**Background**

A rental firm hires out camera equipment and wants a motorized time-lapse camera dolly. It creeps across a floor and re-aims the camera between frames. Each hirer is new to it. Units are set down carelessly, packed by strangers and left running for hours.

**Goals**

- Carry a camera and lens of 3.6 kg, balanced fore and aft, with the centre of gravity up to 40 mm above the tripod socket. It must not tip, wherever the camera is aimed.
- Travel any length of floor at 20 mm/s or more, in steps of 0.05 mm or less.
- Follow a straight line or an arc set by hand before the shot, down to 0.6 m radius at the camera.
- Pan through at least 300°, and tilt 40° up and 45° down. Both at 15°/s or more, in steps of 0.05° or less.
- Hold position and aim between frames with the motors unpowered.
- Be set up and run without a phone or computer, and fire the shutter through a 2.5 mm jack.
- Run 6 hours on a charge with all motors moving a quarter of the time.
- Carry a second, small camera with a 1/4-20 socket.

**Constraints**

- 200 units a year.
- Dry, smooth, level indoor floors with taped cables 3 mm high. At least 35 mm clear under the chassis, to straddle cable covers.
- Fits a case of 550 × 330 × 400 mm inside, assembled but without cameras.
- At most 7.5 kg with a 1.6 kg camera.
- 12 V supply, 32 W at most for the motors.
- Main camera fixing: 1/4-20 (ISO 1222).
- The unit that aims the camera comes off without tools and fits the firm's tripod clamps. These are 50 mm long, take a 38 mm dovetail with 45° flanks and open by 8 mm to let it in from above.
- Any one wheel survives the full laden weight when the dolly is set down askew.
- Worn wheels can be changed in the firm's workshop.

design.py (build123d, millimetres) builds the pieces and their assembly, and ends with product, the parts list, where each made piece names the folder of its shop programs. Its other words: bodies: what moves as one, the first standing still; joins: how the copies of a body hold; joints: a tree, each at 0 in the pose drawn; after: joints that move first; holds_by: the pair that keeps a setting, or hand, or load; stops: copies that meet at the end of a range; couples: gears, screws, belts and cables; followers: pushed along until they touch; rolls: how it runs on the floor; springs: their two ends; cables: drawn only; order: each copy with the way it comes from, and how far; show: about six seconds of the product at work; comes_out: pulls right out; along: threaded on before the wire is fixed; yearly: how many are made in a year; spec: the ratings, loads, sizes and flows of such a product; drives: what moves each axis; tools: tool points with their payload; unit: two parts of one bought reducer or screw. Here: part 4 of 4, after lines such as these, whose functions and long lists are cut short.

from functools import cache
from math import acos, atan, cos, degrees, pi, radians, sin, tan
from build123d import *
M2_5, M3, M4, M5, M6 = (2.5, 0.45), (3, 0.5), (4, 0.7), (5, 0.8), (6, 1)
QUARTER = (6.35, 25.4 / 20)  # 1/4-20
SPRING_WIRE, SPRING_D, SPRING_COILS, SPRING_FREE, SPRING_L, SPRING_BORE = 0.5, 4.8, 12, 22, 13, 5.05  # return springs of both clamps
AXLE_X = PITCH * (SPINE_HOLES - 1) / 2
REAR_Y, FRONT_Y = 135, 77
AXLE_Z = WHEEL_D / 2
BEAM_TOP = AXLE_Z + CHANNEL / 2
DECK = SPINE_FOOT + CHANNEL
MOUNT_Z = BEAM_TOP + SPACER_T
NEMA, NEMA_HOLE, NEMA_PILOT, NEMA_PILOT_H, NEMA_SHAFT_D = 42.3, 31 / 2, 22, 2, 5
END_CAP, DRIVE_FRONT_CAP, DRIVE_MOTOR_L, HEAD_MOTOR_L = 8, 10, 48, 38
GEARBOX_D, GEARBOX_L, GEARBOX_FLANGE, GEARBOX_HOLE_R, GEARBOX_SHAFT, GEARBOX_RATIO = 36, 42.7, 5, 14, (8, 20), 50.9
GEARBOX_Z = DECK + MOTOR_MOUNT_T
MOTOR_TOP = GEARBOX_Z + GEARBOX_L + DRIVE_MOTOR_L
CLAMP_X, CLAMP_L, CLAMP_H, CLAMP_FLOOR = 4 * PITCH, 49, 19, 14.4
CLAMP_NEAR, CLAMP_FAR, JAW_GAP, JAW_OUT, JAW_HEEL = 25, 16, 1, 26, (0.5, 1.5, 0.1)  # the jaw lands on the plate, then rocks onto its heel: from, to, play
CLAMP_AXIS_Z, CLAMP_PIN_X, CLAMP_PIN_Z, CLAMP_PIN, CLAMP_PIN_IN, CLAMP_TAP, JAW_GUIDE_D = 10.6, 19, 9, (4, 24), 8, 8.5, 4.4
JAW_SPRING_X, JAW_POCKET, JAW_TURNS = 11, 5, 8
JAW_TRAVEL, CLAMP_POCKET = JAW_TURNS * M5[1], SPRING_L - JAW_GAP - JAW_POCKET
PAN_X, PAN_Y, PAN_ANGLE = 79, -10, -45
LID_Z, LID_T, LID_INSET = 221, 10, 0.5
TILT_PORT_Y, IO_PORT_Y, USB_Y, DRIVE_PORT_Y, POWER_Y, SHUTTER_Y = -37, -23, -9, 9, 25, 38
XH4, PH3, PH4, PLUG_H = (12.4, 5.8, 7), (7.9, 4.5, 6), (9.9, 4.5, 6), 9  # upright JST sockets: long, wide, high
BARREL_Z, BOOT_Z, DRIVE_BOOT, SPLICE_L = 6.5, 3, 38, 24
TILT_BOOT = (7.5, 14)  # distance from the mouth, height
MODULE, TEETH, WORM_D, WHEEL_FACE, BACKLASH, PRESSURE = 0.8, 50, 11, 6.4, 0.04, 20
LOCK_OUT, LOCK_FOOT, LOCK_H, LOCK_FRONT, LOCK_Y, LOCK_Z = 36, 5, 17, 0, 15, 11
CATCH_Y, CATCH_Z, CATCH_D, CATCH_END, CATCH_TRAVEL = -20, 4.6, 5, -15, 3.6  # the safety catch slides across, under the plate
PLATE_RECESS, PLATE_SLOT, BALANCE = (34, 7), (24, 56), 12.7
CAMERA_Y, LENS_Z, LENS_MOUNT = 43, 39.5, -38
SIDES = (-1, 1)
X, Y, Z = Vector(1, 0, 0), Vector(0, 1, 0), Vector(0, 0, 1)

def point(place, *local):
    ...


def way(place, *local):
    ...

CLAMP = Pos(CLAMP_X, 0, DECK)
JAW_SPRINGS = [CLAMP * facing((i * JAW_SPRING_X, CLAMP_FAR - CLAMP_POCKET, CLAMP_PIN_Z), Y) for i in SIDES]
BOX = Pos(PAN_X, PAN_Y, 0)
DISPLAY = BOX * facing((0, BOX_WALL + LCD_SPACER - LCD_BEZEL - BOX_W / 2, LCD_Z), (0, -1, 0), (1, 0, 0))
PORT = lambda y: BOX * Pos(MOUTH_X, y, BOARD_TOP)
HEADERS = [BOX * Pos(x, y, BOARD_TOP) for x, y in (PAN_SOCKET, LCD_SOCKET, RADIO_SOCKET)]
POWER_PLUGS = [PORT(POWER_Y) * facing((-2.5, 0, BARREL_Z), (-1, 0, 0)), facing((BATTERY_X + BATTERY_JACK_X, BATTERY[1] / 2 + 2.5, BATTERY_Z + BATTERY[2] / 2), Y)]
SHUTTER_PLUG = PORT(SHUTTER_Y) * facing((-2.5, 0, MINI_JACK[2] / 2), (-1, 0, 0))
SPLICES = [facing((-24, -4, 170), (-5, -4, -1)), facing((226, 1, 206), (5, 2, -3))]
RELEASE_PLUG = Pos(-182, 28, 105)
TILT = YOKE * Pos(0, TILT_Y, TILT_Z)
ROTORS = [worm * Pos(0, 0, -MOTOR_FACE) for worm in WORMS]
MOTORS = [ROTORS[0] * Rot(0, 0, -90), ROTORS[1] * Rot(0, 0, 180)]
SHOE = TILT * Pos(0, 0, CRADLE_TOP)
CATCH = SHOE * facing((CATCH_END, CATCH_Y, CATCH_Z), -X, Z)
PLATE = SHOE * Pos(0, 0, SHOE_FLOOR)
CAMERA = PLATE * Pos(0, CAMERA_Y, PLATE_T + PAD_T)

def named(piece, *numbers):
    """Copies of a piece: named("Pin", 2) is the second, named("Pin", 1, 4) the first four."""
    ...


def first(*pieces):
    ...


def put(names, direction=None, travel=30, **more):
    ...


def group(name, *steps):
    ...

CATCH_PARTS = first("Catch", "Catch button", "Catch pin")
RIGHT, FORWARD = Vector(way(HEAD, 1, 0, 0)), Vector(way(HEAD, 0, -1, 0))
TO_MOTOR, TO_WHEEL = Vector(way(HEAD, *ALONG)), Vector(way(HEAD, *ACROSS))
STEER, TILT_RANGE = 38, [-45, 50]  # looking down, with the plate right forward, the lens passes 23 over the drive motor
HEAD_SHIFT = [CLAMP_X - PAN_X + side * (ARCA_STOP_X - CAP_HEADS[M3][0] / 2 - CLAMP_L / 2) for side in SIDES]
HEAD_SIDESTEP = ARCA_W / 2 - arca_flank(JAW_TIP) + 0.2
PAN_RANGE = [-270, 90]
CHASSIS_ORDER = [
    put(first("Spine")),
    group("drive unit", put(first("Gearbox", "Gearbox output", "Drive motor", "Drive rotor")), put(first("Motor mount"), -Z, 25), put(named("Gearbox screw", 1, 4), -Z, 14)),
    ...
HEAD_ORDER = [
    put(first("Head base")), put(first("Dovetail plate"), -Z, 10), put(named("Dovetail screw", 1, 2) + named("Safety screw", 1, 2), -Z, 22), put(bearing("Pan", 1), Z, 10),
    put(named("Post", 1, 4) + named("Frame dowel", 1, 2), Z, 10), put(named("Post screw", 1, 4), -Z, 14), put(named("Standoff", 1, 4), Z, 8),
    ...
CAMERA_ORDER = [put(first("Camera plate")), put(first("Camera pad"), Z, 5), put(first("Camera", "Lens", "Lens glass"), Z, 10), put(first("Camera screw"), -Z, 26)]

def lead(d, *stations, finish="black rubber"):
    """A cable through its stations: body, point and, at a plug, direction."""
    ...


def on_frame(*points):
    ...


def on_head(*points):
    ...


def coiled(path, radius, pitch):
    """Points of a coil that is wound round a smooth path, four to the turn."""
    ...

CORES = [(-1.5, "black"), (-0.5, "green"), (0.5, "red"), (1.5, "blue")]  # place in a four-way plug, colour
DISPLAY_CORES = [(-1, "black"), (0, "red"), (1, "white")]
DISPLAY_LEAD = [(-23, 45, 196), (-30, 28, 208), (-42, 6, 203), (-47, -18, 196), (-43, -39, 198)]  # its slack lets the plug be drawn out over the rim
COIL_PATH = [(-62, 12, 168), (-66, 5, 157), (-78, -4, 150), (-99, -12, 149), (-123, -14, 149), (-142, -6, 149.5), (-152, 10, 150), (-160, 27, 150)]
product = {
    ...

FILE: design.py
    "joints": [
        {"name": "drive", "type": "hinge", "on": "frame", "moves": "rear axle", "at": [AXLE_X, 0, AXLE_Z], "axis": [0, 1, 0]},
        {"name": "upright", "type": "hinge", "on": "frame", "moves": "upright", "at": [AXLE_X, 0, BEAM_TOP], "axis": [0, 0, 1]},
        {"name": "drive rotor", "type": "hinge", "on": "frame", "moves": "drive rotor", "at": [AXLE_X, 0, GEARBOX_Z + GEARBOX_L], "axis": [0, 0, 1]},
        {"name": "steering", "type": "hinge", "on": "frame", "moves": "front beam", "at": [-AXLE_X, 0, MOUNT_Z], "axis": [0, 0, 1], "range": [-STEER, STEER],
         "holds_by": ["Pivot plate-1", "Hub mount-2"], "after": {"steering lock": 90}},
        {"name": "steering lock", "type": "screw", "on": "front beam", "moves": "knob", "at": [-AXLE_X, 0, DECK], "axis": [0, 0, 1], "pitch": QUARTER[1], "range": [0, 10 * 360],
         "comes_out": True},
        {"name": "left wheel", "type": "hinge", "on": "front beam", "moves": "left wheel", "at": [-AXLE_X, -FRONT_Y, AXLE_Z], "axis": [0, 1, 0]},
        {"name": "right wheel", "type": "hinge", "on": "front beam", "moves": "right wheel", "at": [-AXLE_X, FRONT_Y, AXLE_Z], "axis": [0, 1, 0]},
        {"name": "head lock", "type": "screw", "on": "frame", "moves": "clamp knob", "at": point(CLAMP, 0, JAW_OUT, CLAMP_AXIS_Z), "axis": [0, 1, 0], "pitch": M5[1],
         "range": [0, JAW_TURNS * 360]},
        {"name": "jaw", "type": "slide", "on": "frame", "moves": "jaw", "at": point(CLAMP, 0, JAW_OUT, CLAMP_PIN_Z), "axis": [0, 1, 0], "range": [0, JAW_TRAVEL]},
        {"name": "head shift", "type": "slide", "on": "frame", "moves": "head", "at": [PAN_X, 0, DECK + CLAMP_FLOOR], "axis": [1, 0, 0], "range": HEAD_SHIFT,
         "holds_by": ["Clamp jaw-1", "Dovetail plate-1"], "after": {"head lock": 180}},
        {"name": "pan", "type": "hinge", "on": "head", "moves": "yoke", "at": [PAN_X, PAN_Y, LID_Z], "axis": [0, 0, 1], "range": PAN_RANGE},
        {"name": "pan rotor", "type": "hinge", "on": "head", "moves": "pan rotor", "at": point(ROTORS[0], 0, 0, 0), "axis": [0, -1, 0]},
        {"name": "tilt", "type": "hinge", "on": "yoke", "moves": "cradle", "at": point(TILT, 0, 0, 0), "axis": list(RIGHT), "range": TILT_RANGE},
        {"name": "tilt rotor", "type": "hinge", "on": "yoke", "moves": "tilt rotor", "at": point(ROTORS[1], 0, 0, 0), "axis": list(-TO_MOTOR)},
        {"name": "plate lock", "type": "screw", "on": "cradle", "moves": "lever", "at": point(SHOE, LOCK_OUT, LOCK_Y, LOCK_Z), "axis": list(RIGHT), "pitch": M5[1], "range": [0, 90]},
        {"name": "catch", "type": "slide", "on": "cradle", "moves": "catch", "at": point(CATCH, 0, 0, 0), "axis": list(RIGHT), "range": [0, CATCH_TRAVEL]},
        {"name": "balance", "type": "slide", "on": "cradle", "moves": "camera", "at": point(PLATE, 0, 0, 0), "axis": list(FORWARD), "range": [-BALANCE, BALANCE],
         "holds_by": ["Gib-1", "Camera plate-1"], "after": {"plate lock": 90}}],
    "stops": [{"joint": "steering", "at": STEER, "between": ["Tyre-3", "Spine-1"]}, {"joint": "steering", "at": -STEER, "between": ["Tyre-4", "Spine-1"]},
              {"joint": "head lock", "at": JAW_TURNS * 360, "between": ["Clamp knob-1", "Clamp stud-1"]},
              *[{"joint": "head shift", "at": at, "between": [screw, "Clamp body-1"]} for at, screw in zip(HEAD_SHIFT, ("Safety screw-2", "Safety screw-1"))],
              *[{"joint": "catch", "at": at, "between": ["Catch pin-1", "Camera clamp-1"]} for at in (0, CATCH_TRAVEL)],
              *[{"joint": "balance", "at": side * BALANCE, "between": ["Camera plate-1", "Catch pin-1"]} for side in SIDES]],
    "followers": [{"joint": "jaw", "between": ["Clamp jaw-1", "Clamp knob-1"], "toward": 1}],
    "springs": [*[{"copy": f"Return spring-{n}", "from": ["frame", point(place, 0, 0, 0)], "to": ["jaw", point(place, 0, 0, SPRING_L)]} for n, place in enumerate(JAW_SPRINGS, 1)],
                {"copy": "Return spring-3", "from": ["catch", point(CATCH, 0, 0, 0)], "to": ["cradle", point(CATCH, 0, 0, -SPRING_L)]}],
    "couples": [
        {"follows": "upright", "drive": "drive", "ratio": -1, "between": ["Mitre gear-2", "Mitre gear-1"]},
        {"follows": "drive rotor", "drive": "upright", "ratio": GEARBOX_RATIO, "between": ["Drive rotor-1", "Gearbox output-1"], "unit": True},
        {"follows": "pan rotor", "drive": "pan", "ratio": TEETH, "between": ["Worm-1", "Pan wheel-1"]},
        {"follows": "tilt rotor", "drive": "tilt", "ratio": TEETH, "between": ["Tilt worm-1", "Tilt wheel-1"]}],
    # Drive: the gearbox's limits of 4 and 6 N m x 0.95 for the mitre gears. Head, at 0.82 A: 0.18 N m running, x 50 x 0.3 for the worm; 0.25 standing, x 50 x 0.4 at most.
    # Worms and wheels run in PTFE grease for plastics: friction 0.1 to 0.15 gives 0.3 to 0.4, and the lead angle of 4.2 degrees still locks. The mitre gears are greased too.
    # Steel on bronze may rub less than plastic, so the tilt's locking and stall torque are to be tested.
    "drives": [
        {"joint": "drive", "by": ["Drive motor-1", "Drive rotor-1"], "rated": 3.8, "peak": 5.7, "speed": 24},
        {"joint": "pan", "by": ["Motor stator-1", "Motor rotor-1"], "rated": 2.7, "peak": 5, "speed": 22},
        {"joint": "tilt", "by": ["Motor stator-2", "Motor rotor-2"], "rated": 2.7, "peak": 5, "speed": 22}],
    "rolls": {"along": [-1, 0, 0], "wheels": [["drive", "Tyre-1"], ["drive", "Tyre-2"], ["left wheel", "Tyre-3"], ["right wheel", "Tyre-4"]], "driven_by": "drive"},
    "tools": [{"on": "Camera plate-1", "at": point(CAMERA, 0, LENS_MOUNT, LENS_Z), "payload_kg": 3.6}],

    # Rails: 12 V, 3 A from the battery (own protection) through the power lead, jack, fuse and reverse-blocking transistor; 5 V, 0.2 A from the board's step-down converter.
    # Each A4988 has its own enable line and sleeps between frames; currents are RMS a phase. All three motors running take 32 W at most.
    # Drive motor, set to 0.6 A to spare its gearbox: second A4988, five-way latching socket, drive lead. Tilt motor, 0.82 A: first A4988, four-way latching socket, tilt lead.
    # Pan motor, 0.82 A: third A4988, upright XH socket, inner lead. Display: 5 V and serial line, three-way PH socket, inner lead. Joystick receiver: 5 V and I2C, four-way PH socket.
    # Shutter: optocouplers, 2.5 mm jack, coiled lead, parked on the battery. No brakes, encoders or fans; pulling the power plug stops all drives.
    "cables": [
        lead(4, ("head", point(PORT(DRIVE_PORT_Y), -DRIVE_BOOT, 0, BOOT_Z), -X), ("head", point(SPLICES[0], 0, 0, 0), way(SPLICES[0], 0, 0, 1))),
        lead(5, ("head", point(SPLICES[0], 0, 0, SPLICE_L), way(SPLICES[0], 0, 0, 1)),
             *on_frame((-62, -46, 160), (-70, -64, 143), (-71, -66, 115), (-62, -54, 86), (-44, -32, 64), (-26, -10, 56), (-4, 14, 57), (20, 30, 68),
                       (105, 42, 92), (165, 38, 122), (220, 28, 144), (250, 26, 155), (261, 19, 174)),
             ("frame", point(SPLICES[1], 0, 0, SPLICE_L), way(SPLICES[1], 0, 0, -1))),
        *[lead(1.4, ("frame", Vector(point(SPLICES[1], 0, 0, 0)) + Y * k, way(SPLICES[1], 0, 0, -1)), ("frame", (AXLE_X + NEMA / 2 + 1.5, 2 * k, MOTOR_TOP - 4), -X), finish=f"{colour} plastic")
          for k, colour in CORES],
        lead(5.5, ("head", point(PORT(TILT_PORT_Y), -TILT_BOOT[0], 0, BOOT_Z + TILT_BOOT[1]), Z), *on_head((11, -50, 205), (12, -55, 227), (25, -58, 242), (54, -63, 254)),
             ("yoke", (95, -61, 265)), ("yoke", (123, -52, 269)), ("yoke", (142, -35, 266)), ("yoke", (143, -11, 259)), ("yoke", point(MOTORS[1], 0, NEMA / 2 + 1.5, 4 - HEAD_MOTOR_L), -RIGHT)),
        lead(3, ("head", point(POWER_PLUGS[0], 0, 0, 18), -X), *on_head((-18, 22, 173)), *on_frame((-32, 48, 163), (-33, 80, 150), (-28, 91, 141)),
             ("frame", point(POWER_PLUGS[1], 0, 0, 18), -Y)),
        lead(2.6, ("head", point(SHUTTER_PLUG, 0, 0, 16), -X), *on_frame((-24, 25, 168), (-48, 19, 169), *coiled(COIL_PATH, 4.2, 3.4), (-176, 35, 145), (-183, 31, 135)),
             ("frame", point(RELEASE_PLUG, 0, 0, 16), -Z)),
        *[lead(1.4, ("head", point(HEADERS[0], 2.5 * k, 0, PLUG_H), Z), *on_head(point(BOX, 1.4 * k - 14, 47, 192 - 1.4 * k)),
               ("head", point(MOTORS[0], 2 * k, NEMA / 2 + 1.5, 4 - HEAD_MOTOR_L), X), finish=f"{colour} plastic") for k, colour in CORES],
        *[lead(1.2, ("head", point(HEADERS[1], 2 * k, 0, PLUG_H), Z), *on_head(*[point(BOX, x + 1.4 * k, y, z) for x, y, z in DISPLAY_LEAD]),
               ("head", point(DISPLAY, -21, -2 * k, -12), X), finish=f"{colour} plastic") for k, colour in DISPLAY_CORES]],
    "order": [
        *CHASSIS_ORDER, group("head", *HEAD_ORDER),
        put(["@head"], path=[[0, HEAD_SIDESTEP, 0], [0, 0, 25]], aside={"Clamp jaw-1": [0, JAW_TRAVEL, 0]}),
        group("clamp screw", put(first("Clamp stud")), put(first("Clamp knob"), -Y, 66)), put(["@clamp screw"], Y, 52),
        put(first("Battery tape"), Z, 10), put(first("Battery"), Z, 4),
        put(first("Tilt plug", "Drive plug", "Power plug", "Shutter plug", "Splice"), -X, 16), put(named("Power plug", 2) + named("Splice", 2) + first("Release plug"), Y, 16),
        group("camera", *CAMERA_ORDER), put(["@camera"], FORWARD, 105, aside={copy: list(RIGHT * CATCH_TRAVEL) for copy in CATCH_PARTS})],
    "show": [
        {"move": {"drive": -200, "pan": 75, "tilt": 20}, "seconds": 2, "steady": True},
        {"move": {"drive": -360, "pan": -40, "tilt": -32}, "seconds": 2, "steady": True},
        {"move": {"drive": 0, "pan": 0, "tilt": 0}, "seconds": 1.5},
        {"move": {"steering lock": 180}, "seconds": 0.3}, {"move": {"steering": 22}, "seconds": 0.6},
        {"move": {"steering": 0}, "seconds": 0.5}, {"move": {"steering lock": 0}, "seconds": 0.3}],
    "spec": {"grams": 6020,
             "volts": 12, "watts": 32, "size": [467, 298, 459], "mates": [["Camera screw-1", "1/4-20"], ["Tripod stud-1", "1/4-20"]],
             "loads": [{"on": "Camera plate-1", "newtons": 36, "way": [0, 0, -1], "at": point(CAMERA, 0, LENS_MOUNT, LENS_Z)},
                       {"joint": "drive", "newton_metres": 3.8}, {"joint": "pan", "newton_metres": 2.3}, {"joint": "tilt", "newton_metres": 2.3}]},  # 2.3 kg at 100 mm, or 3.6 kg at full tilt
}
